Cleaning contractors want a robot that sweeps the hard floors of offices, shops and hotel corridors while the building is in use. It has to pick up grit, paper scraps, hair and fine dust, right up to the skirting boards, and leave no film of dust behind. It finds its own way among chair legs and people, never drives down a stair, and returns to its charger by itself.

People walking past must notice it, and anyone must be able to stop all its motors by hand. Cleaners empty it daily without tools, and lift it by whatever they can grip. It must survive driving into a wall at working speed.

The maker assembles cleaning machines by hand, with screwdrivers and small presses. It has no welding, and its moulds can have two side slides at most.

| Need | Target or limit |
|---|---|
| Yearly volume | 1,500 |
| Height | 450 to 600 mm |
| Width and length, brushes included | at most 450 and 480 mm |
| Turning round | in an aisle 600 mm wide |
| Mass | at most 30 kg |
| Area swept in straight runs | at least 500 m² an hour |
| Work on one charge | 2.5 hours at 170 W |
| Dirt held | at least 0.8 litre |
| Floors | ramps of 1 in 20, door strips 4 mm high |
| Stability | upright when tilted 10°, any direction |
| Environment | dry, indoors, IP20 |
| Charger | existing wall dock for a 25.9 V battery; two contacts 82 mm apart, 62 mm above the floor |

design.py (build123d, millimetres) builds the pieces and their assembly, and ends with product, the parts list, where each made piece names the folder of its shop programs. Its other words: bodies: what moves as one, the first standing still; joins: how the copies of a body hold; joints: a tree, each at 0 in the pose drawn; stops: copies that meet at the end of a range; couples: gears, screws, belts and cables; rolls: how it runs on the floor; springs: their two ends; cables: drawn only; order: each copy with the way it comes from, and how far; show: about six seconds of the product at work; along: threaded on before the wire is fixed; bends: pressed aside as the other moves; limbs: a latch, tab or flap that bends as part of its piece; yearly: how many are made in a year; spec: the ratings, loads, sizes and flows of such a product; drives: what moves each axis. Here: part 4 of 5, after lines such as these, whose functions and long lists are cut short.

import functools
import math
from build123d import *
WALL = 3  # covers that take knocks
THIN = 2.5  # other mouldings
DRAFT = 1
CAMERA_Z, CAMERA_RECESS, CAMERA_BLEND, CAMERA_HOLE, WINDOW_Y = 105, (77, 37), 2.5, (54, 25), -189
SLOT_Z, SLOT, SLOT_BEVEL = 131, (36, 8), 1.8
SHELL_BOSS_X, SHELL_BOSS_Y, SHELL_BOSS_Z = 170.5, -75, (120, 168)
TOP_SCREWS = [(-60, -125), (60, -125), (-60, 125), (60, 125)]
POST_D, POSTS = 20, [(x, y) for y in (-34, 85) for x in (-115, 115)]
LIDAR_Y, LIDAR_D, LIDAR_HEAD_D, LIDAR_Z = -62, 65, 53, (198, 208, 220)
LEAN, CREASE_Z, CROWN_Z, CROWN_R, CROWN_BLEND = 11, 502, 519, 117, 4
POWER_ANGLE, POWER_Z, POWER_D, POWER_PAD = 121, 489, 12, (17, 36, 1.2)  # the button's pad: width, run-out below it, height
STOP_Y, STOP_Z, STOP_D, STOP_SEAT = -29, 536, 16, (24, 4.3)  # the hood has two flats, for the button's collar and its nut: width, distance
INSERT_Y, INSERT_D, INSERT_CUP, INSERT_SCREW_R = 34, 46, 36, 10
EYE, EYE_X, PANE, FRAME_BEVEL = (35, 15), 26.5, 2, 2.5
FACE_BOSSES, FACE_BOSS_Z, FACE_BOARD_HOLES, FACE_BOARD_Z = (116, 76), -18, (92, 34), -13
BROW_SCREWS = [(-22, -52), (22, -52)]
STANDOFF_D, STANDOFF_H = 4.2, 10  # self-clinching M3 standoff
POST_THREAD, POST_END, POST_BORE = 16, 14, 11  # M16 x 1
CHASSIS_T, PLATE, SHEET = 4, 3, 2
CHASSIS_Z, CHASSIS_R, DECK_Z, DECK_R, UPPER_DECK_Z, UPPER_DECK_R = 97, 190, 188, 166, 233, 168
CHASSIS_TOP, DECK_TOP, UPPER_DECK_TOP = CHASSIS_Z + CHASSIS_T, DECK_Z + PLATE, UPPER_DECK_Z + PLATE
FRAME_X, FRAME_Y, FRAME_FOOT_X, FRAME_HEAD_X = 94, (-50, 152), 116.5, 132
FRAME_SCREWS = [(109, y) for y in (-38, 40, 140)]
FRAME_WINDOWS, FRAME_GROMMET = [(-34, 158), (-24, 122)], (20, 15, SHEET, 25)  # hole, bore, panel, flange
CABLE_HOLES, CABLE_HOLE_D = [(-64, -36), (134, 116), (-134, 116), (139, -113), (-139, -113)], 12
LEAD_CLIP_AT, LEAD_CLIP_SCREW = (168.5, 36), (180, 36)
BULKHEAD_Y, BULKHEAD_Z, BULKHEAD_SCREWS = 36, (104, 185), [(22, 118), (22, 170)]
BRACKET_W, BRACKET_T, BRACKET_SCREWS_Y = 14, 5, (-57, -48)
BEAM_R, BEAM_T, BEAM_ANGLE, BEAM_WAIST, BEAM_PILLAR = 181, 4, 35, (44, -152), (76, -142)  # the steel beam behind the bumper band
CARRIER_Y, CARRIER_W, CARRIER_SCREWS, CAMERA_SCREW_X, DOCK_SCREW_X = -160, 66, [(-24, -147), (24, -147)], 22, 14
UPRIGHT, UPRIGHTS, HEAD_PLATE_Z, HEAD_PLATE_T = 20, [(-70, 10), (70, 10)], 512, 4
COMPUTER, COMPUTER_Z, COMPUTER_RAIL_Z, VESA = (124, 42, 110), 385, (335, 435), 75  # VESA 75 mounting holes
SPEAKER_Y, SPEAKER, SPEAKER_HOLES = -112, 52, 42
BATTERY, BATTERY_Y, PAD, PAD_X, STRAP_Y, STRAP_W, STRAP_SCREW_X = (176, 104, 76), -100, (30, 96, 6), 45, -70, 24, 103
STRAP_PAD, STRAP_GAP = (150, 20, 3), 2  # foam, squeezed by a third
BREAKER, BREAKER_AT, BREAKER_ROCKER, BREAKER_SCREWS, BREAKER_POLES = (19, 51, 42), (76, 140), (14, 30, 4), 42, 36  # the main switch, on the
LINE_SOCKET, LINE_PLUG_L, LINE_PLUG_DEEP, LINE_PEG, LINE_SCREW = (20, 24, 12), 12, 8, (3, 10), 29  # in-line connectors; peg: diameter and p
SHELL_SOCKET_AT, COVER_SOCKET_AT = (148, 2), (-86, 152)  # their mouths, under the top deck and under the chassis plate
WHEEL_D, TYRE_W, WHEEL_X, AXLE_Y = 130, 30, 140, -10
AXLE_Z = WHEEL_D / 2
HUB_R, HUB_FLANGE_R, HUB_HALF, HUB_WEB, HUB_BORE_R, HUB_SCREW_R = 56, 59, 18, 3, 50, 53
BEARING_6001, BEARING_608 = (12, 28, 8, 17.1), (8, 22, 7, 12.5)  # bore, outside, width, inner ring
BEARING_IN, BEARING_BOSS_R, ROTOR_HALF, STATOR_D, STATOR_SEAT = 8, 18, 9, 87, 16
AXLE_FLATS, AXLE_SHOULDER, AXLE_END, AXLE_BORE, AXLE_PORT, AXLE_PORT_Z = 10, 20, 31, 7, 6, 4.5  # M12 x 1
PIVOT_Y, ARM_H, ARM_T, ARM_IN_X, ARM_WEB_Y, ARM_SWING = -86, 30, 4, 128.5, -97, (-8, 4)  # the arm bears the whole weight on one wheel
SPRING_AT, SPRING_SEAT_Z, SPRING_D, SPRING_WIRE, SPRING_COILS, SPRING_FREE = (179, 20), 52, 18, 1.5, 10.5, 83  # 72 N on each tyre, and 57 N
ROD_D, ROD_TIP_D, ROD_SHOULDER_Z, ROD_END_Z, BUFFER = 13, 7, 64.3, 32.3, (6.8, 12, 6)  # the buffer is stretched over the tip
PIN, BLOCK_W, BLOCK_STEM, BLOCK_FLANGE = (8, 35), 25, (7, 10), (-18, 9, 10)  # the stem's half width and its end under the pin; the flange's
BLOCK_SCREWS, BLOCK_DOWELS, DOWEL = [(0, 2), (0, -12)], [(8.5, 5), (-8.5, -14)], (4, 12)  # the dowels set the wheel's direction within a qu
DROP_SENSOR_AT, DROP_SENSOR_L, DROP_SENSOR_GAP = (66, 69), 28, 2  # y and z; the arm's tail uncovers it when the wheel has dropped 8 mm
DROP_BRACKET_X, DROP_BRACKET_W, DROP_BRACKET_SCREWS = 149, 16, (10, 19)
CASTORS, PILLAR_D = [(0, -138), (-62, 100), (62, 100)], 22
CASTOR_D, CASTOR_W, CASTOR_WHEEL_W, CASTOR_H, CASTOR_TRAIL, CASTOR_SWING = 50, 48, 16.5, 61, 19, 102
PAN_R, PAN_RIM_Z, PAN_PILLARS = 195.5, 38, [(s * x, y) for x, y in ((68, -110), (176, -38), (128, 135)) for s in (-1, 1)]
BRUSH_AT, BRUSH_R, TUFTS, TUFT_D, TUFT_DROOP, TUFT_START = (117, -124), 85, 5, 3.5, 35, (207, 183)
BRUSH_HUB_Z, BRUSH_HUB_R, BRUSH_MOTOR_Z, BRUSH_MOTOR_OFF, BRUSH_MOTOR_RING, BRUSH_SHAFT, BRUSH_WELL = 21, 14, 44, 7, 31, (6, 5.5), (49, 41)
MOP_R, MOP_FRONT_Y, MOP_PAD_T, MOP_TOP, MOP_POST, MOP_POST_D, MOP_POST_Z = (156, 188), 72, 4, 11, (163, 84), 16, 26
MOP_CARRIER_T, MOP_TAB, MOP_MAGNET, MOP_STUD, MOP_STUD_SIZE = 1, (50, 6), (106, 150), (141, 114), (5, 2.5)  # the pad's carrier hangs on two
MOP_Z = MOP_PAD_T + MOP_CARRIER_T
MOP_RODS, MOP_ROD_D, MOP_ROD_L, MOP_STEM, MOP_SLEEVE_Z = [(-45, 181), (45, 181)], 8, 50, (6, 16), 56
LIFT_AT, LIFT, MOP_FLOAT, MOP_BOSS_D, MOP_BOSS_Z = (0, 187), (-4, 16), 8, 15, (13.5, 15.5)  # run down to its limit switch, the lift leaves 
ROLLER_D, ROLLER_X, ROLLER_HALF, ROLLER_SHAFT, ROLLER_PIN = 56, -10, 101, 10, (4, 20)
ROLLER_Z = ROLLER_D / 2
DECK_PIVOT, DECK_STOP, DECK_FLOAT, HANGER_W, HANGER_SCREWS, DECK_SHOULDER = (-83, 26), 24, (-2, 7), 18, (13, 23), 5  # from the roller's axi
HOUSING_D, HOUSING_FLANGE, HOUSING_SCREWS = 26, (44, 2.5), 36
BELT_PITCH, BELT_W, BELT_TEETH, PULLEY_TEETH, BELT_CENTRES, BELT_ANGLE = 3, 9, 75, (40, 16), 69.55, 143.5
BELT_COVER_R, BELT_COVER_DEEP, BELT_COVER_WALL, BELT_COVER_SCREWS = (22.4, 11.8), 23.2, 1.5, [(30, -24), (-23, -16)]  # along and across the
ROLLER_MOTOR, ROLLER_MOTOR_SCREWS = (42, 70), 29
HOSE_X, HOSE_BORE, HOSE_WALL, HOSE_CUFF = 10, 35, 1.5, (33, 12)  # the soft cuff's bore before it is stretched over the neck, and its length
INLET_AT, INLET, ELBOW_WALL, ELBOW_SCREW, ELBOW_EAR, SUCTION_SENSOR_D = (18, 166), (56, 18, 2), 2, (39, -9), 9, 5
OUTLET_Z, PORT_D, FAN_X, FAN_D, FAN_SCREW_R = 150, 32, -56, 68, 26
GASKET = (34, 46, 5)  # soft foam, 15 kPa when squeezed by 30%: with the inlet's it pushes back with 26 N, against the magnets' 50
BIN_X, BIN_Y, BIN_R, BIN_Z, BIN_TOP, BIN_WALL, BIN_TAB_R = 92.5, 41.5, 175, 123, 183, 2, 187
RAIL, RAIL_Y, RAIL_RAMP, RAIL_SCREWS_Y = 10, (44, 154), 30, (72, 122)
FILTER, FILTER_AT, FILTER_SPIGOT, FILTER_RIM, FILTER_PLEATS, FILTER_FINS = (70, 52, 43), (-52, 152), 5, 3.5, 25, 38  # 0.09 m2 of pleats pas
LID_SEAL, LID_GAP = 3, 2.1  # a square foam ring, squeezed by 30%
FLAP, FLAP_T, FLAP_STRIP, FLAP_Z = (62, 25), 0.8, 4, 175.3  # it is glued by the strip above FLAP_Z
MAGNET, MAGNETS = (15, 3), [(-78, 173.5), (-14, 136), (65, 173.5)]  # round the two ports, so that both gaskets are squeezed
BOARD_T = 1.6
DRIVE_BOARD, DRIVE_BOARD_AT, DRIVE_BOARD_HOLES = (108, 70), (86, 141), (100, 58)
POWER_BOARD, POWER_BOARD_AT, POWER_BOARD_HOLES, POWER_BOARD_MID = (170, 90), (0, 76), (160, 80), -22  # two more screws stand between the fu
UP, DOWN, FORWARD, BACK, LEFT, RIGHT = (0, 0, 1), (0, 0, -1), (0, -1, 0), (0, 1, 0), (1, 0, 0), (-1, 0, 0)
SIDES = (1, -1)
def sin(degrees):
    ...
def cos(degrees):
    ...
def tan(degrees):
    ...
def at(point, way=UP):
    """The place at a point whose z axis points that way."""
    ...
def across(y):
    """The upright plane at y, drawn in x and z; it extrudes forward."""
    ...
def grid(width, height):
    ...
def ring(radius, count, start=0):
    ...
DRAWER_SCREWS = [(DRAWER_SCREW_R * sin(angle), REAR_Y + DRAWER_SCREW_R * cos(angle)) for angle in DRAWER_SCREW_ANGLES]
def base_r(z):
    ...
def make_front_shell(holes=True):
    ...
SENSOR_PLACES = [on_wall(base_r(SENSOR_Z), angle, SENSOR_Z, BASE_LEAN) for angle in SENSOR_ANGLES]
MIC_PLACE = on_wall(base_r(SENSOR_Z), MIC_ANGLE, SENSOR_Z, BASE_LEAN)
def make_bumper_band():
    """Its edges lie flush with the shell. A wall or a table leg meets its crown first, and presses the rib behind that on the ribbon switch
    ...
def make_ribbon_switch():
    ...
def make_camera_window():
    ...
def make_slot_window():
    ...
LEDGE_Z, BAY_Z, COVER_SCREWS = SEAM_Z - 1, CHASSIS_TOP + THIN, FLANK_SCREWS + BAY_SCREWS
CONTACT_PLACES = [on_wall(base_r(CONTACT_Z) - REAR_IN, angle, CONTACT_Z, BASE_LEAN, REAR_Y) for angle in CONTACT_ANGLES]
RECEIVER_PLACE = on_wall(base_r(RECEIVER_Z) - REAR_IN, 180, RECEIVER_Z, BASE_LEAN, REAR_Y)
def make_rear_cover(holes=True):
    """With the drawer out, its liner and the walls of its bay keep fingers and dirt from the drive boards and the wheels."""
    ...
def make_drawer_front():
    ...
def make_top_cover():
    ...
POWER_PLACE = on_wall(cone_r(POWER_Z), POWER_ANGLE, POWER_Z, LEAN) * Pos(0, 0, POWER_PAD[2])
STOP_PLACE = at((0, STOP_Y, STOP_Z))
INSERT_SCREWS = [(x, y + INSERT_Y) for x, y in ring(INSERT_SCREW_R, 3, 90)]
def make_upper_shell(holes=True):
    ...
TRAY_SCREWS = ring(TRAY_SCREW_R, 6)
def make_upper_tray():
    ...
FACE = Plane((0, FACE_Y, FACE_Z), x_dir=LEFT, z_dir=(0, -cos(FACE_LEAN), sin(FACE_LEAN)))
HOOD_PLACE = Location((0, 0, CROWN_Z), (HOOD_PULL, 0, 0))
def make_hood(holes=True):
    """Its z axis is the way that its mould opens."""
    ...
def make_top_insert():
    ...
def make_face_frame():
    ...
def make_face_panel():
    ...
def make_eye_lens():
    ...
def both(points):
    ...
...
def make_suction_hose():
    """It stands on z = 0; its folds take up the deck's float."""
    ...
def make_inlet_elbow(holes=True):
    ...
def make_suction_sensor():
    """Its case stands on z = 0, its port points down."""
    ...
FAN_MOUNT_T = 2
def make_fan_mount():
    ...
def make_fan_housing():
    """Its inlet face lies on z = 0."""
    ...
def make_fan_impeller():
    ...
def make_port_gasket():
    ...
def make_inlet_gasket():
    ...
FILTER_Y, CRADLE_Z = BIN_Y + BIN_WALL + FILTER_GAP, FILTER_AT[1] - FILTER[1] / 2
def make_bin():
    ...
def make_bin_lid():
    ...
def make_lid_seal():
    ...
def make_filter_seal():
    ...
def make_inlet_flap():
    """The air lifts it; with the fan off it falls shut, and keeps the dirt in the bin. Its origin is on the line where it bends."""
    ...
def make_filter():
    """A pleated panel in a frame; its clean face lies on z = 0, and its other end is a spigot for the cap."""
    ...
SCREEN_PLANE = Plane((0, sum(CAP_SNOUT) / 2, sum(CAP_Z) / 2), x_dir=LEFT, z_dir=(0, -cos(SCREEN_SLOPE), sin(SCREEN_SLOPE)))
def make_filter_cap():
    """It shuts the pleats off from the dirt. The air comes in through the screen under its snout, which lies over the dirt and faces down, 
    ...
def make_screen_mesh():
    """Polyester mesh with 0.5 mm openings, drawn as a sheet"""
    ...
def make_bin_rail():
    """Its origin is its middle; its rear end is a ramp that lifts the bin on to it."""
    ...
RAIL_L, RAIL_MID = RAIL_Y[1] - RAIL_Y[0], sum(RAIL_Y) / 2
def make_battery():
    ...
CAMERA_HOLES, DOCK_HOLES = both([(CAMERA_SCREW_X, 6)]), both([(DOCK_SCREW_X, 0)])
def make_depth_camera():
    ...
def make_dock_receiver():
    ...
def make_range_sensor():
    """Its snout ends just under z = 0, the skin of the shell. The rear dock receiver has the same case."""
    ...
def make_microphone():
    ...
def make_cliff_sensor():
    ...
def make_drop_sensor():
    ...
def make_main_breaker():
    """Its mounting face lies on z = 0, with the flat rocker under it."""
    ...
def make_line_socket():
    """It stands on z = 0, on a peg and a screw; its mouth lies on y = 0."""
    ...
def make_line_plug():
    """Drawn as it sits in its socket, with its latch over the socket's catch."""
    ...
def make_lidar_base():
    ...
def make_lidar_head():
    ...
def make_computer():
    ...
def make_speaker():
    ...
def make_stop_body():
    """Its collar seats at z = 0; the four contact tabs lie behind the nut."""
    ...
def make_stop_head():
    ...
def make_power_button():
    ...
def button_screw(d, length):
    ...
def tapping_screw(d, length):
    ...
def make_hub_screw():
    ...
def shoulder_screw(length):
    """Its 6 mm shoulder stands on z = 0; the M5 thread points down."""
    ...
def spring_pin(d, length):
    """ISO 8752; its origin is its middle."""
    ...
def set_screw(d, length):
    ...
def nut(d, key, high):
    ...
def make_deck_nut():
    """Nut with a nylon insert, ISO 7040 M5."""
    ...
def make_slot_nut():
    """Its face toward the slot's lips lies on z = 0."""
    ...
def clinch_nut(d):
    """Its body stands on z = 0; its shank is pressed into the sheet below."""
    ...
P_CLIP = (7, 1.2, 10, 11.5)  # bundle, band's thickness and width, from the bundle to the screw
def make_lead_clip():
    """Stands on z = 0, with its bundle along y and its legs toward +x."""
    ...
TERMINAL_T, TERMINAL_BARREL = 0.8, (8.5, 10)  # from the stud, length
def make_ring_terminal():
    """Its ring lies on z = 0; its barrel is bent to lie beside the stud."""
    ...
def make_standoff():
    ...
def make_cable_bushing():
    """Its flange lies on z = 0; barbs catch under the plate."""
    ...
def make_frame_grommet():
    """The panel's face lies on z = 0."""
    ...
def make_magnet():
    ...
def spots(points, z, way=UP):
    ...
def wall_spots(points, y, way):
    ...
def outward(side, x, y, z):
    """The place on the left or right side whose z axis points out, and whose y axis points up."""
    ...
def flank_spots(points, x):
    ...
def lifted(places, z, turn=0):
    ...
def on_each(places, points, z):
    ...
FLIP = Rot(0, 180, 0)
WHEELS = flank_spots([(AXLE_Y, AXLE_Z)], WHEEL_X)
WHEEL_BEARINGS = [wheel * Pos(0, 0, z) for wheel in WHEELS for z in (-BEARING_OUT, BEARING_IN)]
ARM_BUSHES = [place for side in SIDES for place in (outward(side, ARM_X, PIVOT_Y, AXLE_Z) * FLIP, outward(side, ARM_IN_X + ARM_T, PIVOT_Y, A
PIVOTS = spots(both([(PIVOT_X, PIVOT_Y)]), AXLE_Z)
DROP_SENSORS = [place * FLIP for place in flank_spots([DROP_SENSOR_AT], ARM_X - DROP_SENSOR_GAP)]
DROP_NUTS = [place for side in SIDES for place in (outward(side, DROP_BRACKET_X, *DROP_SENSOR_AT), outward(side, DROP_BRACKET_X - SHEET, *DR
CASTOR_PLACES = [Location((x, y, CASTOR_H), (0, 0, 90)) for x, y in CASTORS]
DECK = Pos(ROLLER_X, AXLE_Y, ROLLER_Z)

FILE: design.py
DECK_FACES = [outward(side, side * x, AXLE_Y, ROLLER_Z) for side, x in zip(SIDES, DECK_SIDES)]
ROLLER = DECK * Location(Plane((0, 0, 0), x_dir=(0, cos(BELT_ANGLE), sin(BELT_ANGLE)), z_dir=LEFT))
ROLLER_HALVES = [ROLLER * Rot(0, 0, turn) for turn in (0, 180)]
ROLLER_BEARINGS = lifted(DECK_FACES, SHAFT_HALF - ROLLER_HALF - PLATE)
MOTOR = ROLLER * Pos(BELT_CENTRES, 0, ROLLER_HALF)
PULLEYS = [ROLLER * Pos(x, 0, PULLEY_Z) for x in (0, BELT_CENTRES)]
HANGERS = [Pos(x, HANGER_Y, HANGER_Z) for x in HANGER_X]
BRUSHES = [Location((side * BRUSH_AT[0], BRUSH_AT[1], BRUSH_HUB_Z), (0, 0, start)) for side, start in zip(SIDES, TUFT_START)]
DRIVE_BOARDS = flank_spots([DRIVE_BOARD_AT], FRAME_X + STANDOFF_H)
POWER_BOARD_PLACE = Pos(*POWER_BOARD_AT, UPPER_DECK_Z + STANDOFF_H)
FACE_BOARD_PLACE = FACE.location * Pos(0, 0, FACE_BOARD_Z - BOARD_T)
FAN = across(BULKHEAD_Y - FAN_MOUNT_T * 0.85).location * Pos(*OUTLET_AT)  # the screws squeeze its rubber mount
CARRIER = across(CARRIER_Y).location
FLAP_PLACE = Location(Plane((INLET_AT[0], BIN_Y + BIN_WALL + (BIN_TOP - FLAP_Z) * tan(0.6 * DRAFT), FLAP_Z), x_dir=RIGHT, z_dir=(0, cos(0.6 * DRAFT), sin(0.6 * DRAFT))))
FILTER_PLACE = Location(Plane((FILTER_AT[0], FILTER_Y, FILTER_AT[1]), x_dir=RIGHT, z_dir=BACK))
BREAKER_PLACE = across(BULKHEAD_Y).location * Pos(*BREAKER_AT)
LINE_PLACES = [*(Pos(x, y, DECK_Z) * FLIP for x, y in both([SHELL_SOCKET_AT])), Location((*COVER_SOCKET_AT, CHASSIS_Z), (180, 0, 0))]
BELT_COVER = ROLLER * Pos(0, 0, ROLLER_HALF + PLATE)
LIDAR = Pos(0, LIDAR_Y, DECK_TOP)
CONTACT_NUTS = [place * FLIP for place in lifted(CONTACT_PLACES, -WALL - 0.04)]
TERMINALS = [place * Location((0, 0, 4.7), (0, 0, turn)) for place, turn in zip(CONTACT_NUTS, (0, 180))]
STOP_WASHER, STOP_NUT, POWER_NUT = (4.3, 12, 1), (STOP_D, 19, 2.5), (POWER_D, 14, 2)


def deck_spots(points):
    """Places on the outer faces of both side plates of the roller deck."""
    return [face * Pos(side * y, z) for side, face in zip(SIDES, DECK_FACES) for y, z in points]


if __name__ == "__main__":
    m3x5, m3x6, m3x8, m4x6, m4x8, m4x10, m5x12, m8x16 = (button_screw(*size) for size in ((3, 5), (3, 6), (3, 8), (4, 6), (4, 8), (4, 10), (5, 12), (8, 16)))
    st29x9, st35x9, st35x16 = (tapping_screw(*size) for size in ((2.9, 9.5), (3.5, 9.5), (3.5, 16)))
    standoff, post, upright, pad, rail, magnet = make_standoff(), make_post(), make_upright(), make_battery_pad(), make_bin_rail(), make_magnet()
    hub, hub_cover, tyre, axle, stator, rotor = make_wheel_hub(), make_hub_cover(), make_tyre(), make_wheel_axle(), make_wheel_stator(), make_wheel_rotor()
    encoder_ring, encoder_board, hub_screw, drop_sensor = make_encoder_ring(), make_encoder_board(), make_hub_screw(), make_drop_sensor()
    wheel_inner, wheel_outer, roller_inner, roller_outer = bearing_inner(BEARING_6001), bearing_outer(BEARING_6001), bearing_inner(BEARING_608), bearing_outer(BEARING_608)
    arm_bush, deck_bush, stop_washer = flanged_bush(BUSH_8), flanged_bush(BUSH_6), washer(*STOP_WASHER)
    pivot_block, pin, sensor_bracket, spring_rod, spring = make_pivot_block(), make_pivot_pin(), make_sensor_bracket(), make_spring_rod(), make_wheel_spring()
    pillar, castor_stem, castor_hood, castor_wheel = make_castor_pillar(), make_castor_stem(), make_castor_hood(), make_castor_wheel()
    bearing_housing, deck_shoulder, mop_rod, slot_nut = make_bearing_housing(), shoulder_screw(DECK_SHOULDER), make_mop_rod(), make_slot_nut()
    brush_motor, brush_shaft, brush_hub, tuft = make_brush_motor(), make_brush_shaft(), make_brush_hub(), make_bristle_tuft()
    shell_bracket, contact, drive_board, eye = make_shell_bracket(), make_charging_contact(), make_drive_board(), make_eye_lens()
    axle_spacer, range_sensor, cliff_sensor, frame_grommet, cable_bushing = make_axle_spacer(), make_range_sensor(), make_cliff_sensor(), make_frame_grommet(), make_cable_bushing()
    lead_clip, terminal, brush_half, deck_nut = make_lead_clip(), make_ring_terminal(), make_roller_brush(), make_deck_nut()
    battery_stop, buffer, wheel_arch, mop_spring = make_battery_stop(), washer(*BUFFER), make_wheel_arch(), make_mop_spring()
    hanger, roller_pin, dowel, pin_screw, line_socket, line_plug = make_deck_hanger(), spring_pin(*ROLLER_PIN), spring_pin(*DOWEL), set_screw(4, 6), make_line_socket(), make_line_plug()
    assembly = Compound(children=[
        Location() * make_chassis_plate(),  # Chassis plate-1
        *[place * cable_bushing for place in spots(CABLE_HOLES, CHASSIS_TOP)],  # Cable bushing
        Location() * make_left_frame(),  # Left frame-1
        Location() * make_right_frame(),  # Right frame-1
        *[place * frame_grommet for place in flank_spots(FRAME_WINDOWS, FRAME_X + SHEET)],  # Frame grommet
        *[place * m4x8 for place in spots(both(FRAME_SCREWS), CHASSIS_Z, DOWN)],  # Frame screw
        *[place * clinch_nut(4) for place in spots(both(FRAME_SCREWS), CHASSIS_TOP + SHEET)],  # Frame nut
        *[Location((side * LEAD_CLIP_AT[0], LEAD_CLIP_AT[1], CHASSIS_TOP), (0, 0, 90 - 90 * side)) * lead_clip for side in SIDES],  # Lead clip
        *[place * m4x8 for place in spots(both([LEAD_CLIP_SCREW]), CHASSIS_TOP + 2 * P_CLIP[1])],  # Lead clip screw
        Location() * make_bulkhead(),  # Bulkhead-1
        *[place * m4x6 for place in flank_spots(BULKHEAD_SCREWS, FRAME_X + SHEET)],  # Bulkhead screw
        *[place * FLIP * clinch_nut(4) for place in flank_spots(BULKHEAD_SCREWS, FRAME_X - SHEET)],  # Bulkhead nut
        BREAKER_PLACE * make_main_breaker(),  # Main breaker-1
        *[place * m3x6 for place in wall_spots(BREAKER_HOLES, BULKHEAD_Y + SHEET, BACK)],  # Breaker screw
        *[place * line_socket for place in LINE_PLACES],  # Line socket
        *[place * m3x6 for place in on_each(LINE_PLACES, [(0, LINE_SCREW)], 2)],  # Socket screw
        *[place * line_plug for place in LINE_PLACES],  # Line plug
        *[Pos(side * (FRAME_X - RAIL / 2), RAIL_MID, BIN_Z - RAIL / 2) * rail for side in SIDES],  # Bin rail
        *[place * st35x9 for place in flank_spots(RAIL_SCREWS, FRAME_X + SHEET)],  # Rail screw
        *[place * standoff for place in flank_spots(DRIVE_BOARD_SCREWS, FRAME_X) + spots(POWER_BOARD_SCREWS, UPPER_DECK_Z)],  # Standoff
        *[place * drive_board for place in DRIVE_BOARDS],  # Drive board
        POWER_BOARD_PLACE * make_power_board(),  # Power board-1
        *[place * m3x6 for place in on_each(DRIVE_BOARDS, grid(*DRIVE_BOARD_HOLES), BOARD_T) + on_each([POWER_BOARD_PLACE], POWER_BOARD_SEATS, BOARD_T)],  # Board screw
        *[Pos(side * PAD_X, BATTERY_Y, CHASSIS_TOP) * pad for side in SIDES],  # Battery pad
        Pos(0, BATTERY_Y, BATTERY_Z) * make_battery(),  # Battery-1
        Location() * make_battery_strap(),  # Battery strap-1
        *[place * m4x8 for place in spots(STRAP_HOLES, CHASSIS_TOP + SHEET)],  # Strap screw
        Pos(0, STRAP_Y, STRAP_Z - STRAP_PAD[2]) * make_strap_pad(),  # Strap pad-1
        *[Pos(x, y, CHASSIS_TOP) * battery_stop for x, y in BATTERY_STOPS],  # Battery stop
        *[place * m4x8 for place in spots(BATTERY_STOP_HOLES, CHASSIS_TOP + PLATE)],  # Battery stop screw
        Location() * make_sensor_carrier(),  # Sensor carrier-1
        *[place * m4x8 for place in spots(CARRIER_SCREWS, CHASSIS_Z - SHEET, DOWN)],  # Carrier screw
        CARRIER * Pos(0, CAMERA_Z) * make_depth_camera(),  # Depth camera-1
        CARRIER * Pos(0, SLOT_Z) * make_dock_receiver(),  # Dock receiver-1

        *[place * m3x6 for place in wall_spots(SENSOR_SCREWS, CARRIER_Y + SHEET, BACK)],  # Sensor screw

        Location() * make_left_arm(),  # Left arm-1
        Location() * make_right_arm(),  # Right arm-1
        *[place * arm_bush for place in ARM_BUSHES],  # Arm bush
        *[place * pivot_block for place in PIVOTS],  # Pivot block
        *[place * dowel for place in spots(DOWEL_HOLES, CHASSIS_TOP - DOWEL[1] / 2)],  # Pivot dowel
        *[place * m5x12 for place in spots(PIVOT_HOLES, CHASSIS_TOP)],  # Pivot screw
        *[place * pin for place in flank_spots([(PIVOT_Y, AXLE_Z)], PIVOT_X - PIN[1] / 2)],  # Pivot pin
        *[place * FLIP * pin_screw for place in lifted(PIVOTS, -BLOCK_END)],  # Pin screw
        *[place * spring_rod for place in spots(both([SPRING_AT]), ROD_END_Z)],  # Spring rod
        *[place * m4x10 for place in spots(both([SPRING_AT]), CHASSIS_TOP)],  # Spring rod screw
        *[place * spring for place in spots(both([SPRING_AT]), SPRING_SEAT_Z)],  # Wheel spring
        *[place * buffer for place in spots(both([SPRING_AT]), ROD_SHOULDER_Z, DOWN)],  # Arm buffer
        *[place * stop_washer for place in spots(both([SPRING_AT]), ROD_END_Z, DOWN)],  # Stop washer
        *[place * m4x8 for place in spots(both([SPRING_AT]), ROD_END_Z - STOP_WASHER[2], DOWN)],  # Stop screw
        *[Location((side * DROP_BRACKET_X, *DROP_SENSOR_AT), (0, 0, 90 - 90 * side)) * sensor_bracket for side in SIDES],  # Sensor bracket
        *[place * m4x6 for place in spots(DROP_BRACKET_HOLES, CHASSIS_Z - SHEET, DOWN)],  # Sensor bracket screw
        *[place * drop_sensor for place in DROP_SENSORS],  # Drop sensor
        *[place * nut(8, 13, 4) for place in DROP_NUTS],  # Sensor nut
        *[place * axle for place in WHEELS],  # Wheel axle
        *[place * axle_spacer for place in WHEELS],  # Axle spacer
        *[place * nut(12, 18, 6) for place in lifted(WHEELS, AXLE_SHOULDER + ARM_T)],  # Axle nut
        *[place * stator for place in WHEELS],  # Wheel stator
        *[place * encoder_board for place in lifted(WHEELS, -5.6)],  # Encoder board
        *[place * wheel_inner for place in WHEEL_BEARINGS],  # Wheel bearing inner ring
        *[place * wheel_outer for place in WHEEL_BEARINGS],  # Wheel bearing outer ring
        *[place * hub for place in WHEELS],  # Wheel hub
        *[place * rotor for place in WHEELS],  # Wheel rotor
        *[place * encoder_ring for place in lifted(WHEELS, -BEARING_IN)],  # Encoder ring
        *[place * tyre for place in WHEELS],  # Tyre
        *[place * hub_cover for place in WHEELS],  # Hub cover
        *[place * hub_screw for place in on_each(WHEELS, HUB_SCREWS, HUB_HALF)],  # Hub screw
        *[Location((side * WHEEL_X, AXLE_Y, CHASSIS_TOP), (0, 0, 90 - 90 * side)) * wheel_arch for side in SIDES],  # Wheel arch
        *[place * m3x6 for place in spots(ARCH_HOLES, CHASSIS_TOP + THIN)],  # Arch screw
        *[place * pillar for place in CASTOR_PLACES + spots(both([BEAM_PILLAR]), CASTOR_H)],  # Castor pillar
        *[place * m8x16 for place in spots(PILLARS, CHASSIS_TOP) + spots(both([BEAM_PILLAR]), BEAM_Z, DOWN)],  # Pillar screw
        Location() * make_bumper_beam(),  # Bumper beam-1
        Location() * make_beam_cushion(),  # Beam cushion-1
        *[place * castor_stem for place in CASTOR_PLACES],  # Castor stem
        *[place * castor_hood for place in CASTOR_PLACES],  # Castor hood
        *[place * CASTOR_AXLE * turn * castor_wheel for place in CASTOR_PLACES for turn in (Location(), FLIP)],  # Castor wheel

        *[place * hanger for place in HANGERS],  # Deck hanger
        *[place * m4x8 for place in spots(HANGER_HOLES, CHASSIS_Z - PLATE, DOWN)],  # Hanger screw
        *[place * FLIP * deck_bush for place in lifted(deck_spots([DECK_PIVOT]), HANGER_GAP)],  # Deck bush
        *[place * deck_shoulder for place in deck_spots([DECK_PIVOT, STOP_AT])],  # Shoulder screw
        *[place * FLIP * deck_nut for place in lifted(deck_spots([DECK_PIVOT, STOP_AT]), -PLATE)],  # Deck nut
        DECK * make_roller_housing(),  # Roller housing-1
        DECK_FACES[0] * Pos(0, 0, -PLATE) * make_drive_plate(),  # Drive plate-1
        DECK_FACES[1] * FLIP * make_idle_plate(),  # Idle plate-1
        *[place * st29x9 for place in deck_spots(TROUGH_LUGS)],  # Deck screw
        DECK * make_roller_guard(),  # Roller guard-1
        DECK * Pos(0, 0, GUARD_Z) * make_floor_lip(),  # Floor lip-1
        DECK * Pos(0, 0, GUARD_Z) * make_front_flap(),  # Front flap-1
        *[place * bearing_housing for place in DECK_FACES],  # Bearing housing
        *[place * m3x6 for place in on_each(DECK_FACES, ring(HOUSING_SCREWS / 2, 2), HOUSING_FLANGE[1])],  # Housing screw
        *[place * roller_inner for place in ROLLER_BEARINGS],  # Roller bearing inner ring
        *[place * roller_outer for place in ROLLER_BEARINGS],  # Roller bearing outer ring
        ROLLER * make_roller_shaft(),  # Roller shaft-1
        *[place * brush_half for place in ROLLER_HALVES],  # Roller brush
        *[ROLLER * Location((0, 0, z), (0, 90, 0)) * roller_pin for z in ROLLER_PINS_Z],  # Roller pin
        MOTOR * make_roller_motor(),  # Roller motor-1
        MOTOR * make_motor_shaft(),  # Roller motor shaft-1
        *[place * m4x8 for place in on_each([MOTOR], ring(ROLLER_MOTOR_SCREWS / 2, 2, 90), PLATE)],  # Roller motor screw
        PULLEYS[0] * make_roller_pulley(),  # Roller pulley-1
        PULLEYS[1] * make_motor_pulley(),  # Motor pulley-1
        PULLEYS[0] * at((SHAFT_FLAT[0] + 10, 0, PULLEY_HUB / 2), LEFT) * set_screw(4, 10),  # Roller set screw-1
        PULLEYS[1] * at((2.5 + 3, 0, PULLEY_HUB / 2), LEFT) * set_screw(3, 3),  # Motor set screw-1
        PULLEYS[0] * Pos(0, 0, PULLEY_HUB + PULLEY_RIM + PULLEY_FACE / 2) * make_roller_belt(),  # Roller belt-1
        BELT_COVER * make_belt_cover(),  # Belt cover-1
        *[place * m3x6 for place in on_each([BELT_COVER], BELT_COVER_SCREWS, THIN)],  # Belt cover screw

        Pos(HOSE_X, HOSE_Y, HOSE_FOOT) * make_suction_hose(),  # Suction hose-1
        Location() * make_inlet_elbow(),  # Inlet elbow-1
        SUCTION_SENSOR_PLACE * make_suction_sensor(),  # Suction sensor-1
        *[place * m3x6 for place in wall_spots(ELBOW_HOLES, ELBOW_FACE, FORWARD)],  # Elbow screw
        *[place * clinch_nut(3) for place in wall_spots(ELBOW_HOLES, BULKHEAD_Y + SHEET, BACK)],  # Elbow nut
        across(BULKHEAD_Y).location * Pos(*OUTLET_AT) * make_fan_mount(),  # Fan mount-1
        FAN * make_fan_housing(),  # Suction fan-1
        FAN * make_fan_impeller(),  # Fan impeller-1
        *[place * m3x8 for place in wall_spots(FAN_SCREWS, BULKHEAD_Y + SHEET, BACK)],  # Fan screw
        across(BULKHEAD_Y + SHEET + GASKET[2]).location * Pos(*OUTLET_AT) * make_port_gasket(),  # Port gasket-1
        across(BULKHEAD_Y + SHEET + GASKET[2]).location * Pos(*INLET_AT) * make_inlet_gasket(),  # Inlet gasket-1
        Location() * make_bin(),  # Bin-1
        Location() * make_bin_lid(),  # Bin lid-1
        Pos(0, 0, BIN_TOP - LID_SEAL) * make_lid_seal(),  # Lid seal-1
        FILTER_PLACE * make_filter(),  # Filter-1
        FILTER_PLACE * FLIP * make_filter_seal(),  # Filter seal-1
        FILTER_PLACE * make_filter_cap(),  # Filter cap-1
        FILTER_PLACE * SCREEN_PLANE.location * make_screen_mesh(),  # Screen mesh-1
        FLAP_PLACE * make_inlet_flap(),  # Inlet flap-1
        *[place * magnet for place in wall_spots(MAGNETS, BULKHEAD_Y + SHEET, BACK)],  # Bin magnet
        Location() * make_drawer_front(),  # Drawer front-1
        *[place * st35x9 for place in spots(DRAWER_SCREWS, BIN_TOP - THIN, DOWN)],  # Drawer screw

        Location() * make_floor_pan(),  # Floor pan-1
        *[place * m4x8 for place in spots(PAN_PILLARS, CHASSIS_Z - THIN, DOWN)],  # Pan screw
        *[place * cliff_sensor for place in CLIFF_PLACES],  # Cliff sensor
        *[place * st29x9 for place in on_each(CLIFF_PLACES, [CLIFF_EAR[:2]], CLIFF_EAR[2] + 2)],  # Cliff sensor screw
        *[place * brush_motor for place in BRUSH_MOTOR_PLACES],  # Brush motor
        *[place * m3x5 for place in on_each(BRUSH_MOTOR_PLACES, BRUSH_MOTOR_HOLES, THIN)],  # Brush motor screw
        *[place * FLIP * brush_shaft for place in lifted(BRUSHES, BRUSH_MOTOR_Z - BRUSH_HUB_Z)],  # Brush shaft
        *[place * brush_hub for place in BRUSHES],  # Brush hub
        *[place * FLIP * m3x6 for place in BRUSHES],  # Brush hub screw
        *[place * Rot(0, 0, 360 / TUFTS * k) * tuft for place in BRUSHES for k in range(TUFTS)],  # Bristle tuft
        Pos(*LIFT_AT, CHASSIS_Z) * make_lift_actuator(),  # Lift actuator-1
        Pos(*LIFT_AT, LIFT_END_Z) * make_lift_rod(),  # Lift rod-1
        Pos(*LIFT_AT, LIFT_END_Z) * FLIP * shoulder_screw(MOP_FLOAT + MOP_BOSS_Z[1] - MOP_BOSS_Z[0]),  # Lift screw-1
        *[place * m3x8 for place in spots(LIFT_SCREWS, CHASSIS_TOP)],  # Actuator screw
        *[place * mop_rod for place in spots(MOP_RODS, MOP_TOP)],  # Mop rod
        *[place * mop_spring for place in spots(MOP_RODS, MOP_SPRING_Z)],  # Mop spring
        *[place * m3x5 for place in spots(MOP_RODS, CHASSIS_Z, DOWN)],  # Spring seat screw
        Location() * make_mop_plate(),  # Mop plate-1
        *[place * m4x10 for place in spots(MOP_RODS, MOP_TOP - THIN, DOWN)],  # Mop screw
        *[place * magnet for place in spots(both([MOP_MAGNET]), MOP_Z)],  # Mop magnet
        Location() * make_mop_carrier(),  # Mop carrier-1
        Location() * make_mop_pad(),  # Mop pad-1
        Location() * make_mop_loop(),  # Mop loop-1

        *[place * shell_bracket for place in spots(both([(SHELL_BOSS_X, SHELL_BOSS_Y)]), CHASSIS_TOP)],  # Shell bracket
        *[place * m4x10 for place in spots(BRACKET_HOLES, CHASSIS_TOP + BRACKET_T)],  # Bracket screw
        Location() * make_front_shell(),  # Front shell-1
        *[place * st35x16 for place in wall_spots(both([(SHELL_BOSS_X, z) for z in SHELL_BOSS_Z]), SHELL_BOSS_Y + BRACKET_T, BACK)],  # Shell screw
        Location() * make_ribbon_switch(),  # Ribbon switch-1
        Location() * make_bumper_band(),  # Bumper band-1
        across(WINDOW_Y + PANE).location * Pos(0, CAMERA_Z) * make_camera_window(),  # Camera window-1
        across(WALL - base_r(SLOT_Z)).location * Pos(0, SLOT_Z) * make_slot_window(),  # Slot window-1
        *[place * range_sensor for place in SENSOR_PLACES],  # Range sensor
        MIC_PLACE * make_microphone(),  # Microphone-1
        Location() * make_rear_cover(),  # Rear cover-1
        *[place * m4x8 for place in spots(COVER_SCREWS, CHASSIS_TOP + THIN)],  # Cover screw
        RECEIVER_PLACE * range_sensor,  # Rear dock receiver-1
        *[place * contact for place in CONTACT_PLACES],  # Charging contact
        *[place * nut(5, 8, 4.7) for place in CONTACT_NUTS],  # Contact nut
        *[place * terminal for place in TERMINALS],  # Ring terminal
        *[place * nut(5, 8, 2.5) for place in lifted(TERMINALS, TERMINAL_T)],  # Terminal nut
        Location() * make_top_deck(),  # Top deck-1
        LIDAR * make_lidar_base(),  # Lidar base-1
        LIDAR * make_lidar_head(),  # Lidar head-1
        *[place * m3x8 for place in spots(LIDAR_SCREWS, DECK_Z, DOWN)],  # Lidar screw
        Location() * make_top_cover(),  # Top cover-1
        *[place * m3x6 for place in spots(TOP_SCREWS, DECK_TOP + THIN)],  # Top screw
        *[place * post for place in spots(POSTS, DECK_TOP)],  # Post
        *[place * nut(POST_THREAD, 24, 8) for place in spots(POSTS, DECK_Z - SHEET, DOWN) + spots(POSTS, UPPER_DECK_TOP)],  # Post nut

        Location() * make_upper_deck(),  # Upper deck-1
        Location() * make_upper_tray(),  # Upper tray-1
        *[place * st29x9 for place in spots(TRAY_SCREWS, UPPER_DECK_TOP)],  # Tray screw
        Pos(0, SPEAKER_Y, UPPER_DECK_TOP) * make_speaker(),  # Speaker-1
        *[place * m3x6 for place in spots(SPEAKER_SCREWS, UPPER_DECK_TOP + 2)],  # Speaker screw
        *[place * upright for place in spots(UPRIGHTS, UPPER_DECK_TOP)],  # Upright
        *[place * m5x12 for place in spots(UPRIGHTS, UPPER_DECK_Z, DOWN) + spots(UPRIGHTS, HEAD_PLATE_Z + HEAD_PLATE_T)],  # Upright screw
        *[across(COMPUTER_Y + UPRIGHT_LIP).location * Pos(x, z) * FLIP * slot_nut for x, z in COMPUTER_RAIL_SCREWS],  # Slot nut
        Location() * make_computer_carrier(),  # Computer carrier-1
        *[place * m4x8 for place in wall_spots(COMPUTER_RAIL_SCREWS, COMPUTER_Y - PLATE, FORWARD)],  # Slot screw
        across(COMPUTER_Y - PLATE).location * Pos(0, COMPUTER_Z) * make_computer(),  # Computer-1
        *[place * m4x8 for place in wall_spots(COMPUTER_SCREWS, COMPUTER_Y, BACK)],  # Computer screw
        Location() * make_head_plate(),  # Head plate-1
        Location() * make_upper_shell(),  # Upper shell-1
        STOP_PLACE * make_stop_body(),  # Stop button-1
        STOP_PLACE * make_stop_head(),  # Stop button head-1
        STOP_PLACE * Pos(0, 0, -STOP_SEAT[1]) * FLIP * nut(*STOP_NUT),  # Stop button nut-1
        POWER_PLACE * make_power_button(),  # Power button-1
        POWER_PLACE * Pos(0, 0, -POWER_PAD[2] - WALL - 0.2) * FLIP * nut(*POWER_NUT),  # Power button nut-1
        HOOD_PLACE * make_hood(),  # Hood-1
        FACE.location * make_face_frame(),  # Face frame-1
        FACE.location * Pos(0, 0, -PANE - 1) * make_face_panel(),  # Face panel-1
        *[place * eye for place in on_each([FACE.location], both([(EYE_X, 0)]), -PANE - 1)],  # Eye lens
        FACE_BOARD_PLACE * make_face_board(),  # Face board-1
        *[place * FLIP * st29x9 for place in on_each([FACE_BOARD_PLACE], grid(*FACE_BOARD_HOLES), 0)],  # Face board screw
        Location() * make_face_bracket(),  # Face bracket-1
        *[place * FLIP * st29x9 for place in on_each([FACE.location], grid(*FACE_BOSSES), FACE_BOSS_Z - SHEET)],  # Face screw
        *[place * m4x8 for place in spots(BROW_SCREWS, CROWN_Z - WALL, DOWN)],  # Brow screw
        *[place * clinch_nut(4) for place in spots(BROW_SCREWS, CROWN_Z + SHEET)],  # Brow nut
        Pos(0, INSERT_Y, CROWN_Z) * make_top_insert(),  # Top insert-1
        *[place * m4x10 for place in spots(INSERT_SCREWS, CROWN_Z + 2)],  # Insert screw
    ])


# ---- The product


def copies(name, *numbers):
    """Copies by name: one number counts from 1, two give the first and the last."""
    first, last = numbers if len(numbers) == 2 else (1, numbers[0])
    return [f"{name}-{k}" for k in range(first, last + 1)]


def share(name, each, n):
    """The copies of a piece that belong to the nth of several like modules."""
    return copies(name, each * (n - 1) + 1, each * n)


def made(material, finish, **words):
    return {"material": material, "finish": finish, **words}


def unit(name, material, finish, grams, *threads, **words):
    return {"bought": name, "material": material, "finish": finish, "grams": grams, **({"threads": list(threads)} if threads else {}), **words}


def thread(d, start, end, male=False, pitch=None):
    return {"male": male, "d": d, "pitch": pitch or {3: 0.5, 4: 0.7, 5: 0.8, 8: 1.25}[d], "from": list(start), "to": list(end)}


def tapped(points, d, deep):
    return [thread(d, (x, y, 0), (x, y, deep)) for x, y in points]


def put(names, way=UP, travel=60, **words):
    return {"put": [names] if isinstance(names, str) else names, "from": list(way), "travel": travel, **words}


def first(names):
    return {"put": [names] if isinstance(names, str) else names}


def group(name, *steps):
    return {"group": name, "steps": list(steps)}


def way_of(place, sign=1):
    return [round(v, 4) for v in Plane(place).z_dir * sign]


def point_of(place, x=0, y=0, z=0):
    return [round(v, 2) for v in (place * Pos(x, y, z)).position]


WHITE, BLACK, ZINC = "#f2f2f2 plastic", "#151515 plastic", "zinc steel"
STEEL, SMOKED = "mild steel S235", "#0c0c0e plastic"

MADE = {
    **{name: made("ABS", WHITE) for name in ("Front shell", "Rear cover", "Drawer front", "Upper shell", "Upper tray")},
    **{name: made("ABS", BLACK) for name in ("Top cover", "Top insert", "Floor pan", "Roller housing", "Roller guard", "Inlet elbow", "Wheel arch", "Belt cover")},
    **{name: made("PA6-GF30", BLACK) for name in ("Mop plate", "Brush hub")},
    **{name: made("ABS", "grey plastic") for name in ("Bin", "Bin lid", "Filter cap")},
    "Screen mesh": made("fabric", "white fabric"),
    "Hood": made("ABS", "#37393c plastic"),
    "Face frame": made("ABS", "#f9b200 plastic"),
    **{name: made("acrylic", SMOKED) for name in ("Face panel", "Camera window", "Slot window")},
    "Eye lens": made("acrylic", "#ffffff plastic"),
    **{name: made("rubber EPDM", "black rubber") for name in ("Bumper band", "Floor lip", "Front flap", "Fan mount", "Inlet flap", "Battery pad")},
    "Tyre": made("rubber NBR", "black rubber"),
    **{name: made("foam", "black foam") for name in ("Strap pad", "Port gasket", "Inlet gasket", "Lid seal", "Filter seal")},
    "Mop pad": made("felt", "dark grey felt"),
    "Mop loop": made("fabric", "black fabric"),
    **{name: made(STEEL, ZINC) for name in ("Chassis plate", "Left frame", "Right frame", "Bulkhead", "Top deck", "Upper deck", "Head plate", "Computer carrier", "Sensor carrier", "Shell bracket", "Battery strap", "Battery stop", "Face bracket", "Bumper beam", "Sensor bracket", "Deck hanger")},
    **{name: made(STEEL, "#1c1c1c paint") for name in ("Left arm", "Right arm", "Drive plate", "Idle plate")},
    "Mop carrier": made("stainless steel 430", "stainless steel"),
    **{name: made("stainless steel 303", "stainless steel") for name in ("Axle spacer", "Spring rod", "Mop rod", "Roller shaft")},
    "Wheel axle": made("alloy steel 42CrMo4", "blackened steel"),
    **{name: made("aluminium A380", "#1c1c1c paint") for name in ("Wheel hub", "Hub cover")},
    "Post": made("aluminium 6061-T6", "#1c1c1c paint"),
    **{name: made("aluminium 6061-T6", "aluminium") for name in ("Castor pillar", "Bearing housing")},
    **{name: made("aluminium 6063-T6", "aluminium") for name in ("Upright", "Pivot block")},
    "Bin rail": made("acetal (POM)", "white plastic"),
    "Charging contact": made("brass C360", "nickel"),
    "Wheel spring": made("spring steel", ZINC),
    "Mop spring": made("stainless steel 304", "stainless steel"),
    **{name: made("FR4", "green plastic") for name in ("Drive board", "Power board", "Face board")},
}
LOCKED = "with nylon lock patch"  # on all that turns or shakes; a liquid thread lock would crack the ABS
STANDARD = {
    "ISO7380 M3x6": ["Board screw", "Sensor screw", "Elbow screw", "Breaker screw", "Socket screw", "Speaker screw", "Top screw", "Arch screw"],
    "ISO7380 M3x8": ["Lidar screw"],
    "ISO7380 M4x6": ["Bulkhead screw"],
    "ISO7380 M4x8": ["Frame screw", "Strap screw", "Carrier screw", "Cover screw", "Slot screw", "Computer screw", "Brow screw", "Lead clip screw", "Battery stop screw"],
    "ISO7380 M4x10": ["Insert screw", "Bracket screw"],
    f"ISO7380 M3x5 {LOCKED}": ["Brush motor screw", "Spring seat screw"],
    f"ISO7380 M3x6 {LOCKED}": ["Housing screw", "Brush hub screw", "Belt cover screw"],
    f"ISO7380 M3x8 {LOCKED}": ["Fan screw", "Actuator screw"],
    f"ISO7380 M4x6 {LOCKED}": ["Sensor bracket screw"],
    f"ISO7380 M4x8 {LOCKED}": ["Stop screw", "Hanger screw", "Roller motor screw", "Pan screw"],
    f"ISO7380 M4x10 {LOCKED}": ["Spring rod screw", "Mop screw"],
    f"ISO7380 M5x12 {LOCKED}": ["Upright screw", "Pivot screw"],
    f"ISO7380 M8x16 {LOCKED}": ["Pillar screw"],
    f"ISO10642 M3x8 {LOCKED}": ["Hub screw"],
    f"ISO4026 M3x3 {LOCKED}": ["Motor set screw"],
    f"ISO4026 M4x6 {LOCKED}": ["Pin screw"],
    f"ISO4026 M4x10 {LOCKED}": ["Roller set screw"],
    f"ISO4035 M12x1 {LOCKED}": ["Axle nut"],
    "TAPPING 2.9x9.5": ["Deck screw", "Cliff sensor screw", "Face screw", "Face board screw", "Tray screw"],
    "TAPPING 3.5x9.5": ["Rail screw", "Drawer screw"],
    "TAPPING 3.5x16": ["Shell screw"],
    "CLINCH M3": ["Elbow nut"],
    "CLINCH M4": ["Frame nut", "Bulkhead nut", "Brow nut"],
    "ISO4032 M5": ["Contact nut"],
    "ISO4035 M5": ["Terminal nut"],
    "ISO7040 M5": ["Deck nut"],
    "ISO4035 M8x1": ["Sensor nut"],
    "ISO4035 M16x1": ["Post nut"],
    "ISO2338 8x35": ["Pivot pin"],
    "STANDOFF M3x10": ["Standoff"],
    "MAGNET 15x3": ["Bin magnet", "Mop magnet"],
    "BEARING 6001": ["Wheel bearing inner ring", "Wheel bearing outer ring"],  # both sizes are ordered sealed, 2RS
    "BEARING 608": ["Roller bearing inner ring", "Roller bearing outer ring"],
}
HUB_MOTOR = "frameless outrunner hub motor 100 x 15, 24 V, 2.4 N m, 110 rpm, Hall sensors"
ENCODER = "off-axis magnetic ring encoder, 4096 counts, 5 V"
CASTOR = f"swivel castor with two 50 mm wheels and an M8 stem {LOCKED}, 61 high, for 40 kg"
GEAR_MOTOR = "gear motor 37 mm, 24 V, 200 rpm, 0.18 N m, 6 mm D shaft tapped M3, with suppression capacitors"
DC_MOTOR = "DC motor 42 x 70, 24 V, 50 W, 0.16 N m at 2.6 A, 3000 rpm, with suppression capacitors"
BLOWER = "brushless vacuum motor with fan, 68 mm, 24 V, 100 W, 20000 rpm, with its own driver"
ACTUATOR = "lead screw actuator 24 V, 50 N, 20 mm stroke, 10 mm/s, with potentiometer and limit switches"
SCANNER = "360 degree lidar scanner with its spin motor and encoder, 5 V, 2 W, 10 Hz"
STOP = "emergency stop button 16 mm, latching, two break contacts"
BOUGHT = {
    "Cable bushing": unit("nylon snap bushing, hole 12, bore 9.5, panel 4", "PA6", BLACK, 0.4, flexible=True),
    "Frame grommet": unit("rubber grommet for a 20 mm hole, 20 x 15, 2 mm panel", "rubber", "black rubber", 2, flexible=True),
    "Arm bush": unit("flanged plain bush 8 x 10 x 5.5, flange 13, plastic", "acetal (POM)", "grey plastic", 0.4),
    "Deck bush": unit("flanged plain bush 6 x 8 x 4, flange 12, plastic", "acetal (POM)", "grey plastic", 0.2),
    "Lead clip": unit("nylon P-clip 7 mm, 10 wide, M4, black", "PA6", BLACK, 0.8),
    "Ring terminal": unit("angled ring terminal 1.5 mm2, M5", "copper", "nickel", 1.2),
    "Stop washer": unit("large washer ISO7093 M4, 12 x 1", "steel", ZINC, 0.8),
    "Shoulder screw": unit("precision shoulder screw 6 x 5, M5, 12.9", "steel", "blackened steel", 5, thread(5, (0, 0, -2.5), (0, 0, -9.5), True)),
    "Lift screw": unit(f"shoulder screw 6 x 10, M5, ISO 7379, 12.9, {LOCKED}", "steel", "blackened steel", 6, thread(5, (0, 0, -2.5), (0, 0, -9.5), True)),
    "Pivot dowel": unit("slotted spring pin ISO 8752 4 x 12", "spring steel", "blackened steel", 0.7),
    "Roller pin": unit("slotted spring pin ISO 8752 4 x 20", "spring steel", "blackened steel", 1.2),
    "Arm buffer": unit("rubber buffer ring 6.8 x 12 x 6, 70 Shore A", "rubber", "black rubber", 0.6),
    "Beam cushion": unit("solid EPDM edge cushion 18 x 9 for a 4 mm plate, 60 Shore A, 205 long", "rubber", "black rubber", 27),
    "Slot nut": unit("sliding nut M4 for 20 x 20 profile", "steel", ZINC, 2, thread(4, (0, 0, 0), (0, 0, 3.4))),
    "Stop button nut": unit("thin panel nut M16x1, hexagon 19, 2.5 thick, brass", "brass", "nickel", 2.6, thread(STOP_D, (0, 0, 0), (0, 0, STOP_NUT[2]), pitch=1)),
    "Power button nut": unit("thin panel nut M12x1, hexagon 14, 2 thick, brass", "brass", "nickel", 1, thread(POWER_D, (0, 0, 0), (0, 0, POWER_NUT[2]), pitch=1)),
    "Wheel stator": unit(HUB_MOTOR, "steel", "copper", 480),
    "Wheel rotor": unit(HUB_MOTOR, "steel", "steel", 215),
    "Encoder board": unit(ENCODER, "FR4", "green plastic", 4),
    "Encoder ring": unit(ENCODER, "steel", "blackened steel", 5),
    "Drop sensor": unit("inductive proximity switch M8x1, 5 to 30 V, PNP, range 4 mm", "brass", "nickel", 9, thread(8, (0, 0, 0), (0, 0, DROP_SENSOR_L), True, 1)),
    "Castor stem": unit(CASTOR, "steel", ZINC, 18, thread(8, (0, 0, 0), (0, 0, 15), True)),
    "Castor hood": unit(CASTOR, "PA6", BLACK, 28),
    "Castor wheel": unit(CASTOR, "PA6", BLACK, 17),
    "Brush motor": unit(GEAR_MOTOR, "steel", ZINC, 153, *tapped(BRUSH_MOTOR_HOLES, 3, -3)),
    "Brush shaft": unit(GEAR_MOTOR, "steel", "steel", 7, thread(3, (0, 0, 21), (0, 0, 15))),
    "Bristle tuft": unit("tuft of nylon bristles 0.25 mm, 3.5 x 85", "PA6", BLACK, 0.7),
    "Roller brush": unit("half shell of a split roller brush 56 x 200 with snap hooks, nylon bristles in V rows, bore 10", "PA6", "dark grey plastic", 80),
    "Roller motor": unit(DC_MOTOR, "steel", ZINC, 350, *tapped(ring(ROLLER_MOTOR_SCREWS / 2, 2, 90), 4, -6)),
    "Roller motor shaft": unit(DC_MOTOR, "steel", "steel", 7),
    "Roller pulley": unit("timing pulley HTD 3M, 40 teeth, 9 mm belt, bore 8", "aluminium 6061", "aluminium", 48, thread(4, (4, 0, PULLEY_HUB / 2), (14, 0, PULLEY_HUB / 2))),
    "Motor pulley": unit("timing pulley HTD 3M, 16 teeth, 9 mm belt, bore 5", "aluminium 6061", "aluminium", 6.6, thread(3, (2.5, 0, PULLEY_HUB / 2), (6, 0, PULLEY_HUB / 2))),
    "Roller belt": unit("toothed belt HTD 225-3M-9", "rubber", "black rubber", 5),
    "Suction hose": unit("bellows suction hose, 35 bore, 0.5 wall, with soft cuffs", "TPU", "grey rubber", 13, flexible=True),
    "Suction fan": unit(BLOWER, "aluminium", "aluminium", 260, *tapped(ring(FAN_SCREW_R, 3, 90), 3, 6)),
    "Fan impeller": unit(BLOWER, "aluminium", "aluminium", 25),
    "Filter": unit("pleated panel filter 70 x 52 x 43, class E11, 0.09 m2, washable, ABS frame", "ABS", "white plastic", 45),
    "Suction sensor": unit("gauge pressure sensor 0 to -10 kPa, 3.3 V, analogue, with a 5 mm port", "PA6", BLACK, 1.2),
    "Lift actuator": unit(ACTUATOR, "PA6", BLACK, 70, *tapped([(x - LIFT_AT[0], 0) for x, _ in LIFT_SCREWS], 3, -7)),
    "Lift rod": unit(ACTUATOR, "aluminium", "aluminium", 8, *tapped([(0, 0)], 5, LIFT_TAP)),
    "Battery": unit("lithium-ion battery 25.9 V 20 Ah, with protection board, fuse, thermistor and a diode in its charging port", "ABS", "#24508c plastic", 3200),
    "Main breaker": unit("single-pole circuit breaker and main switch 30 A, 80 V DC, with a flat rocker", "PA6", BLACK, 65, *tapped([(0, side * BREAKER_SCREWS / 2) for side in SIDES], 3, 6)),
    "Line socket": unit("keyed in-line socket with a screw foot, 8 ways, 4.2 mm pitch, 9 A", "PA6", "white plastic", 5),
    "Line plug": unit("keyed in-line plug with a latch, 8 ways, 4.2 mm pitch, 9 A", "PA6", "white plastic", 4),
    "Computer": unit("fanless computer 12 V 15 W, with CAN, USB, audio, and 12 V inputs and outputs", "aluminium", "dark grey paint", 750, *tapped(grid(VESA, VESA), 4, 7)),
    "Speaker": unit("speaker 52 mm, 4 ohm, 3 W", "steel", "blackened steel", 70),
    "Depth camera": unit("depth camera, USB, 5 V, 2 W", "aluminium", "dark grey paint", 55, *tapped(CAMERA_HOLES, 3, 6)),
    "Dock receiver": unit("infrared dock receiver, 5 V", "ABS", BLACK, 10, *tapped(DOCK_HOLES, 3, 6)),
    "Rear dock receiver": unit("infrared dock receiver with a 7 mm snout, 5 V", "ABS", SMOKED, 2),
    "Range sensor": unit("time-of-flight range sensor, 5 V, pulse width output", "ABS", SMOKED, 2),
    "Cliff sensor": unit("infrared cliff sensor, 5 V", "ABS", BLACK, 3),
    "Microphone": unit("electret microphone 5 mm, 2 V", "aluminium", BLACK, 0.3),
    "Ribbon switch": unit("ribbon switch 14 mm, 30 V, with an 8k2 end resistor, self-adhesive", "PVC", "grey plastic", 12, flexible=True),
    "Lidar base": unit(SCANNER, "ABS", BLACK, 95, *tapped([(x, y - LIDAR_Y) for x, y in LIDAR_SCREWS], 3, 6)),
    "Lidar head": unit(SCANNER, "PC", SMOKED, 35),
    "Stop button": unit(STOP, "PA6", "yellow plastic", 14, thread(STOP_D, (0, 0, 0), (0, 0, -10), True, 1)),
    "Stop button head": unit(STOP, "PA6", "red plastic", 8),
    "Power button": unit("push button 12 mm, latching, 36 V 2 A", "aluminium", BLACK, 6, thread(POWER_D, (0, 0, 0), (0, 0, -11), True, 1)),
}


def hinge(name, on, moves, point, axis, **words):
    return {"name": name, "type": "hinge", "on": on, "moves": moves, "at": list(point), "axis": list(axis), **words}


def slide(name, moves, point, axis, ends, on="frame", **words):
    return {"name": name, "type": "slide", "on": on, "moves": moves, "at": list(point), "axis": list(axis), "range": list(ends), **words}


bodies, joins, joints, stops, springs, drives, wheels, order = {"frame": []}, [], [], [], [], [], [], []
HANDS = [(n, side, hand, (side, 0, 0), (-side, 0, 0)) for n, side, hand in zip((1, 2), SIDES, ("left", "right"))]

for n, side, hand, out, inward in HANDS:
    arm, wheel, brush, rod = f"{hand} arm", f"{hand} wheel", f"{hand} brush", (side * SPRING_AT[0], SPRING_AT[1])
    lever, (inner_a, inner_b), (outer_a, outer_b) = f"{hand.title()} arm-1", share("Wheel bearing inner ring", 2, n), share("Wheel bearing outer ring", 2, n)
    axle, stator, hub, rotor, cover, tyre = (f"{name}-{n}" for name in ("Wheel axle", "Wheel stator", "Wheel hub", "Wheel rotor", "Hub cover", "Tyre"))
    bodies[arm] = [lever, axle, stator, f"Encoder board-{n}", f"Axle spacer-{n}", f"Axle nut-{n}", inner_a, inner_b, *share("Arm bush", 2, n)]
    bodies[wheel] = [hub, rotor, cover, tyre, f"Encoder ring-{n}", outer_a, outer_b, *share("Hub screw", 6, n)]
    bodies[brush] = [f"Brush shaft-{n}", f"Brush hub-{n}", f"Brush hub screw-{n}", *share("Bristle tuft", TUFTS, n)]
    joins += [[copy, axle, "press"] for copy in (stator, inner_a, inner_b)] + [[outer_a, hub, "press"], [outer_b, cover, "press"]]
    joins += [[copy, hub, "glue"] for copy in (rotor, tyre, f"Encoder ring-{n}")] + [[f"Encoder board-{n}", stator, "glue"]]
    joins += [[bush, lever, "press"] for bush in share("Arm bush", 2, n)] + [[f"Arm buffer-{n}", f"Spring rod-{n}", "press"], [f"Roller pin-{n}", "Roller shaft-1", "press"]]
    joins += [[dowel, seat, "press"] for dowel in share("Pivot dowel", 2, n) for seat in (f"Pivot block-{n}", "Chassis plate-1")]
    joins += [[f"Mop magnet-{n}", "Mop plate-1", "glue"], ["Mop carrier-1", f"Mop magnet-{n}", "magnet"]]
    joins += [[tuft, f"Brush hub-{n}", "glue"] for tuft in share("Bristle tuft", TUFTS, n)]
    joins += [[copy, f"{hand.title()} frame-1", "press"] for copy in share("Standoff", 4, n) + share("Frame nut", 3, n)]  # clinched: the sheet flows into their grooves
    joins += [[ring_, f"{hand.title()} frame-1", "snap"] for ring_ in share("Frame grommet", 2, n)]
    joins += [[f"Deck bush-{n}", f"Deck hanger-{n}", "press"], [f"Roller bearing inner ring-{n}", "Roller shaft-1", "press"], [f"Roller bearing outer ring-{n}", f"Bearing housing-{n}", "press"]]
    joints += [
        hinge(f"{hand} suspension", "frame", arm, (side * PIVOT_X, PIVOT_Y, AXLE_Z), LEFT, range=list(ARM_SWING)),
        hinge(wheel, arm, wheel, (side * WHEEL_X, AXLE_Y, AXLE_Z), LEFT),
        hinge(brush, "frame", brush, (side * BRUSH_AT[0], BRUSH_AT[1], BRUSH_HUB_Z), (0, 0, -side)),
    ]
    stops += [{"joint": f"{hand} suspension", "at": angle, "between": [lever, f"{name}-{n}"]} for angle, name in zip(ARM_SWING, ("Stop washer", "Arm buffer"))]
    springs.append({"copy": f"Wheel spring-{n}", "from": ["frame", [*rod, CHASSIS_Z]], "to": [arm, [*rod, SPRING_SEAT_Z]]})
    drives += [{"joint": wheel, "by": [stator, rotor], "rated": 2.4, "peak": 6, "speed": 660}, {"joint": brush, "by": [f"Brush motor-{n}", f"Brush shaft-{n}"], "rated": 0.18, "peak": 0.65, "speed": 1200}]
    wheels.append([wheel, tyre])
    order += [
        group(f"{hand} frame", first(f"{hand.title()} frame-1"), put(share("Standoff", 4, n), inward, 15), put(share("Frame nut", 3, n), UP, 8), put(share("Frame grommet", 2, n), out, 10), put(f"Bin rail-{n}", inward, 20), put(share("Rail screw", 2, n), out, 15)),
        group(f"{hand} stator", first(axle), put(stator, inward, 40), put(f"Encoder board-{n}", inward, 20)),
        group(f"{hand} hub cover", first(cover), put([inner_b, outer_b], inward, 15)),
        group(wheel, first(hub), put([inner_a, outer_a], out, 40), put(f"Encoder ring-{n}", out, 30), put(rotor, out, 30), put(tyre, out, 35), put(f"@{hand} stator", out, 40), put(f"@{hand} hub cover", out, 30), put(share("Hub screw", 6, n), out, 12), put(f"Axle spacer-{n}", out, 20)),
        group(f"{hand} pivot", first(f"Pivot block-{n}"), put(share("Pivot dowel", 2, n), UP, 12)),
        group(
            arm, first(lever), *({"put": [bush], "path": [[7 * way[0], 0, 0], [0, 0, 25]]} for bush, way in zip(share("Arm bush", 2, n), (inward, out))),
            put(f"@{hand} pivot", UP, 30), put(f"Pivot pin-{n}", out, 40), put(f"Pin screw-{n}", DOWN, 10), put(f"@{wheel}", inward, 60), put(f"Axle nut-{n}", out, 12),
        ),
        group(f"{hand} roller bearing", first(f"Bearing housing-{n}"), put([f"Roller bearing inner ring-{n}", f"Roller bearing outer ring-{n}"], inward, 12)),
        group(f"{hand} hanger", first(f"Deck hanger-{n}"), put(f"Deck bush-{n}", inward, 8)),
        group(brush, first(f"Brush hub-{n}"), *(put(name, way_of(BRUSHES[n - 1] * Rot(0, 0, 360 / TUFTS * k) * at((0, 0, 0), TUFT_WAY)), 12) for k, name in enumerate(share("Bristle tuft", TUFTS, n)))),
    ]

for n, (x, y) in enumerate(CASTORS, 1):
    castor = f"castor {n}"
    bodies[castor] = [f"Castor hood-{n}"]
    joints.append(hinge(castor, "frame", castor, (x, y, CASTOR_H), UP))
    for k, name in enumerate(share("Castor wheel", 2, n), 1):
        bodies[f"{castor} wheel {k}"] = [name]
        joints.append(hinge(f"{castor} wheel {k}", castor, f"{castor} wheel {k}", (x, y + CASTOR_TRAIL, CASTOR_D / 2), LEFT))
        wheels.append([f"{castor} wheel {k}", name])

bodies |= {
    "roller deck": ["Roller housing-1", "Drive plate-1", "Idle plate-1", "Roller guard-1", "Floor lip-1", "Front flap-1", "Roller motor-1", "Roller belt-1", "Belt cover-1", *copies("Belt cover screw", 2), *copies("Deck screw", 4), *copies("Deck nut", 4), *copies("Bearing housing", 2), *copies("Housing screw", 4), *copies("Roller bearing outer ring", 2), *copies("Roller motor screw", 2), *copies("Shoulder screw", 4)],
    "roller": ["Roller shaft-1", *copies("Roller brush", 2), *copies("Roller pin", 2), "Roller pulley-1", "Roller set screw-1", *copies("Roller bearing inner ring", 2)],
    "roller motor": ["Roller motor shaft-1", "Motor pulley-1", "Motor set screw-1"],
    "fan": ["Fan impeller-1"],
    "lidar": ["Lidar head-1"],
    "lift": ["Lift rod-1", "Lift screw-1"],
    "mop": ["Mop plate-1", "Mop carrier-1", "Mop pad-1", "Mop loop-1", *copies("Mop magnet", 2), *copies("Mop rod", 2), *copies("Mop screw", 2)],
    "drawer": ["Bin-1", "Bin lid-1", "Lid seal-1", "Filter-1", "Filter seal-1", "Filter cap-1", "Screen mesh-1", "Inlet flap-1", "Drawer front-1", *copies("Bin magnet", len(MAGNETS)), *copies("Drawer screw", 4)],
    "stop button": ["Stop button head-1"],
}
CLINCHED = [(copies("Standoff", 9, 14), "Upper deck-1"), (copies("Bulkhead nut", 4) + copies("Elbow nut", 2), "Bulkhead-1"), (copies("Brow nut", 2), "Face bracket-1")]
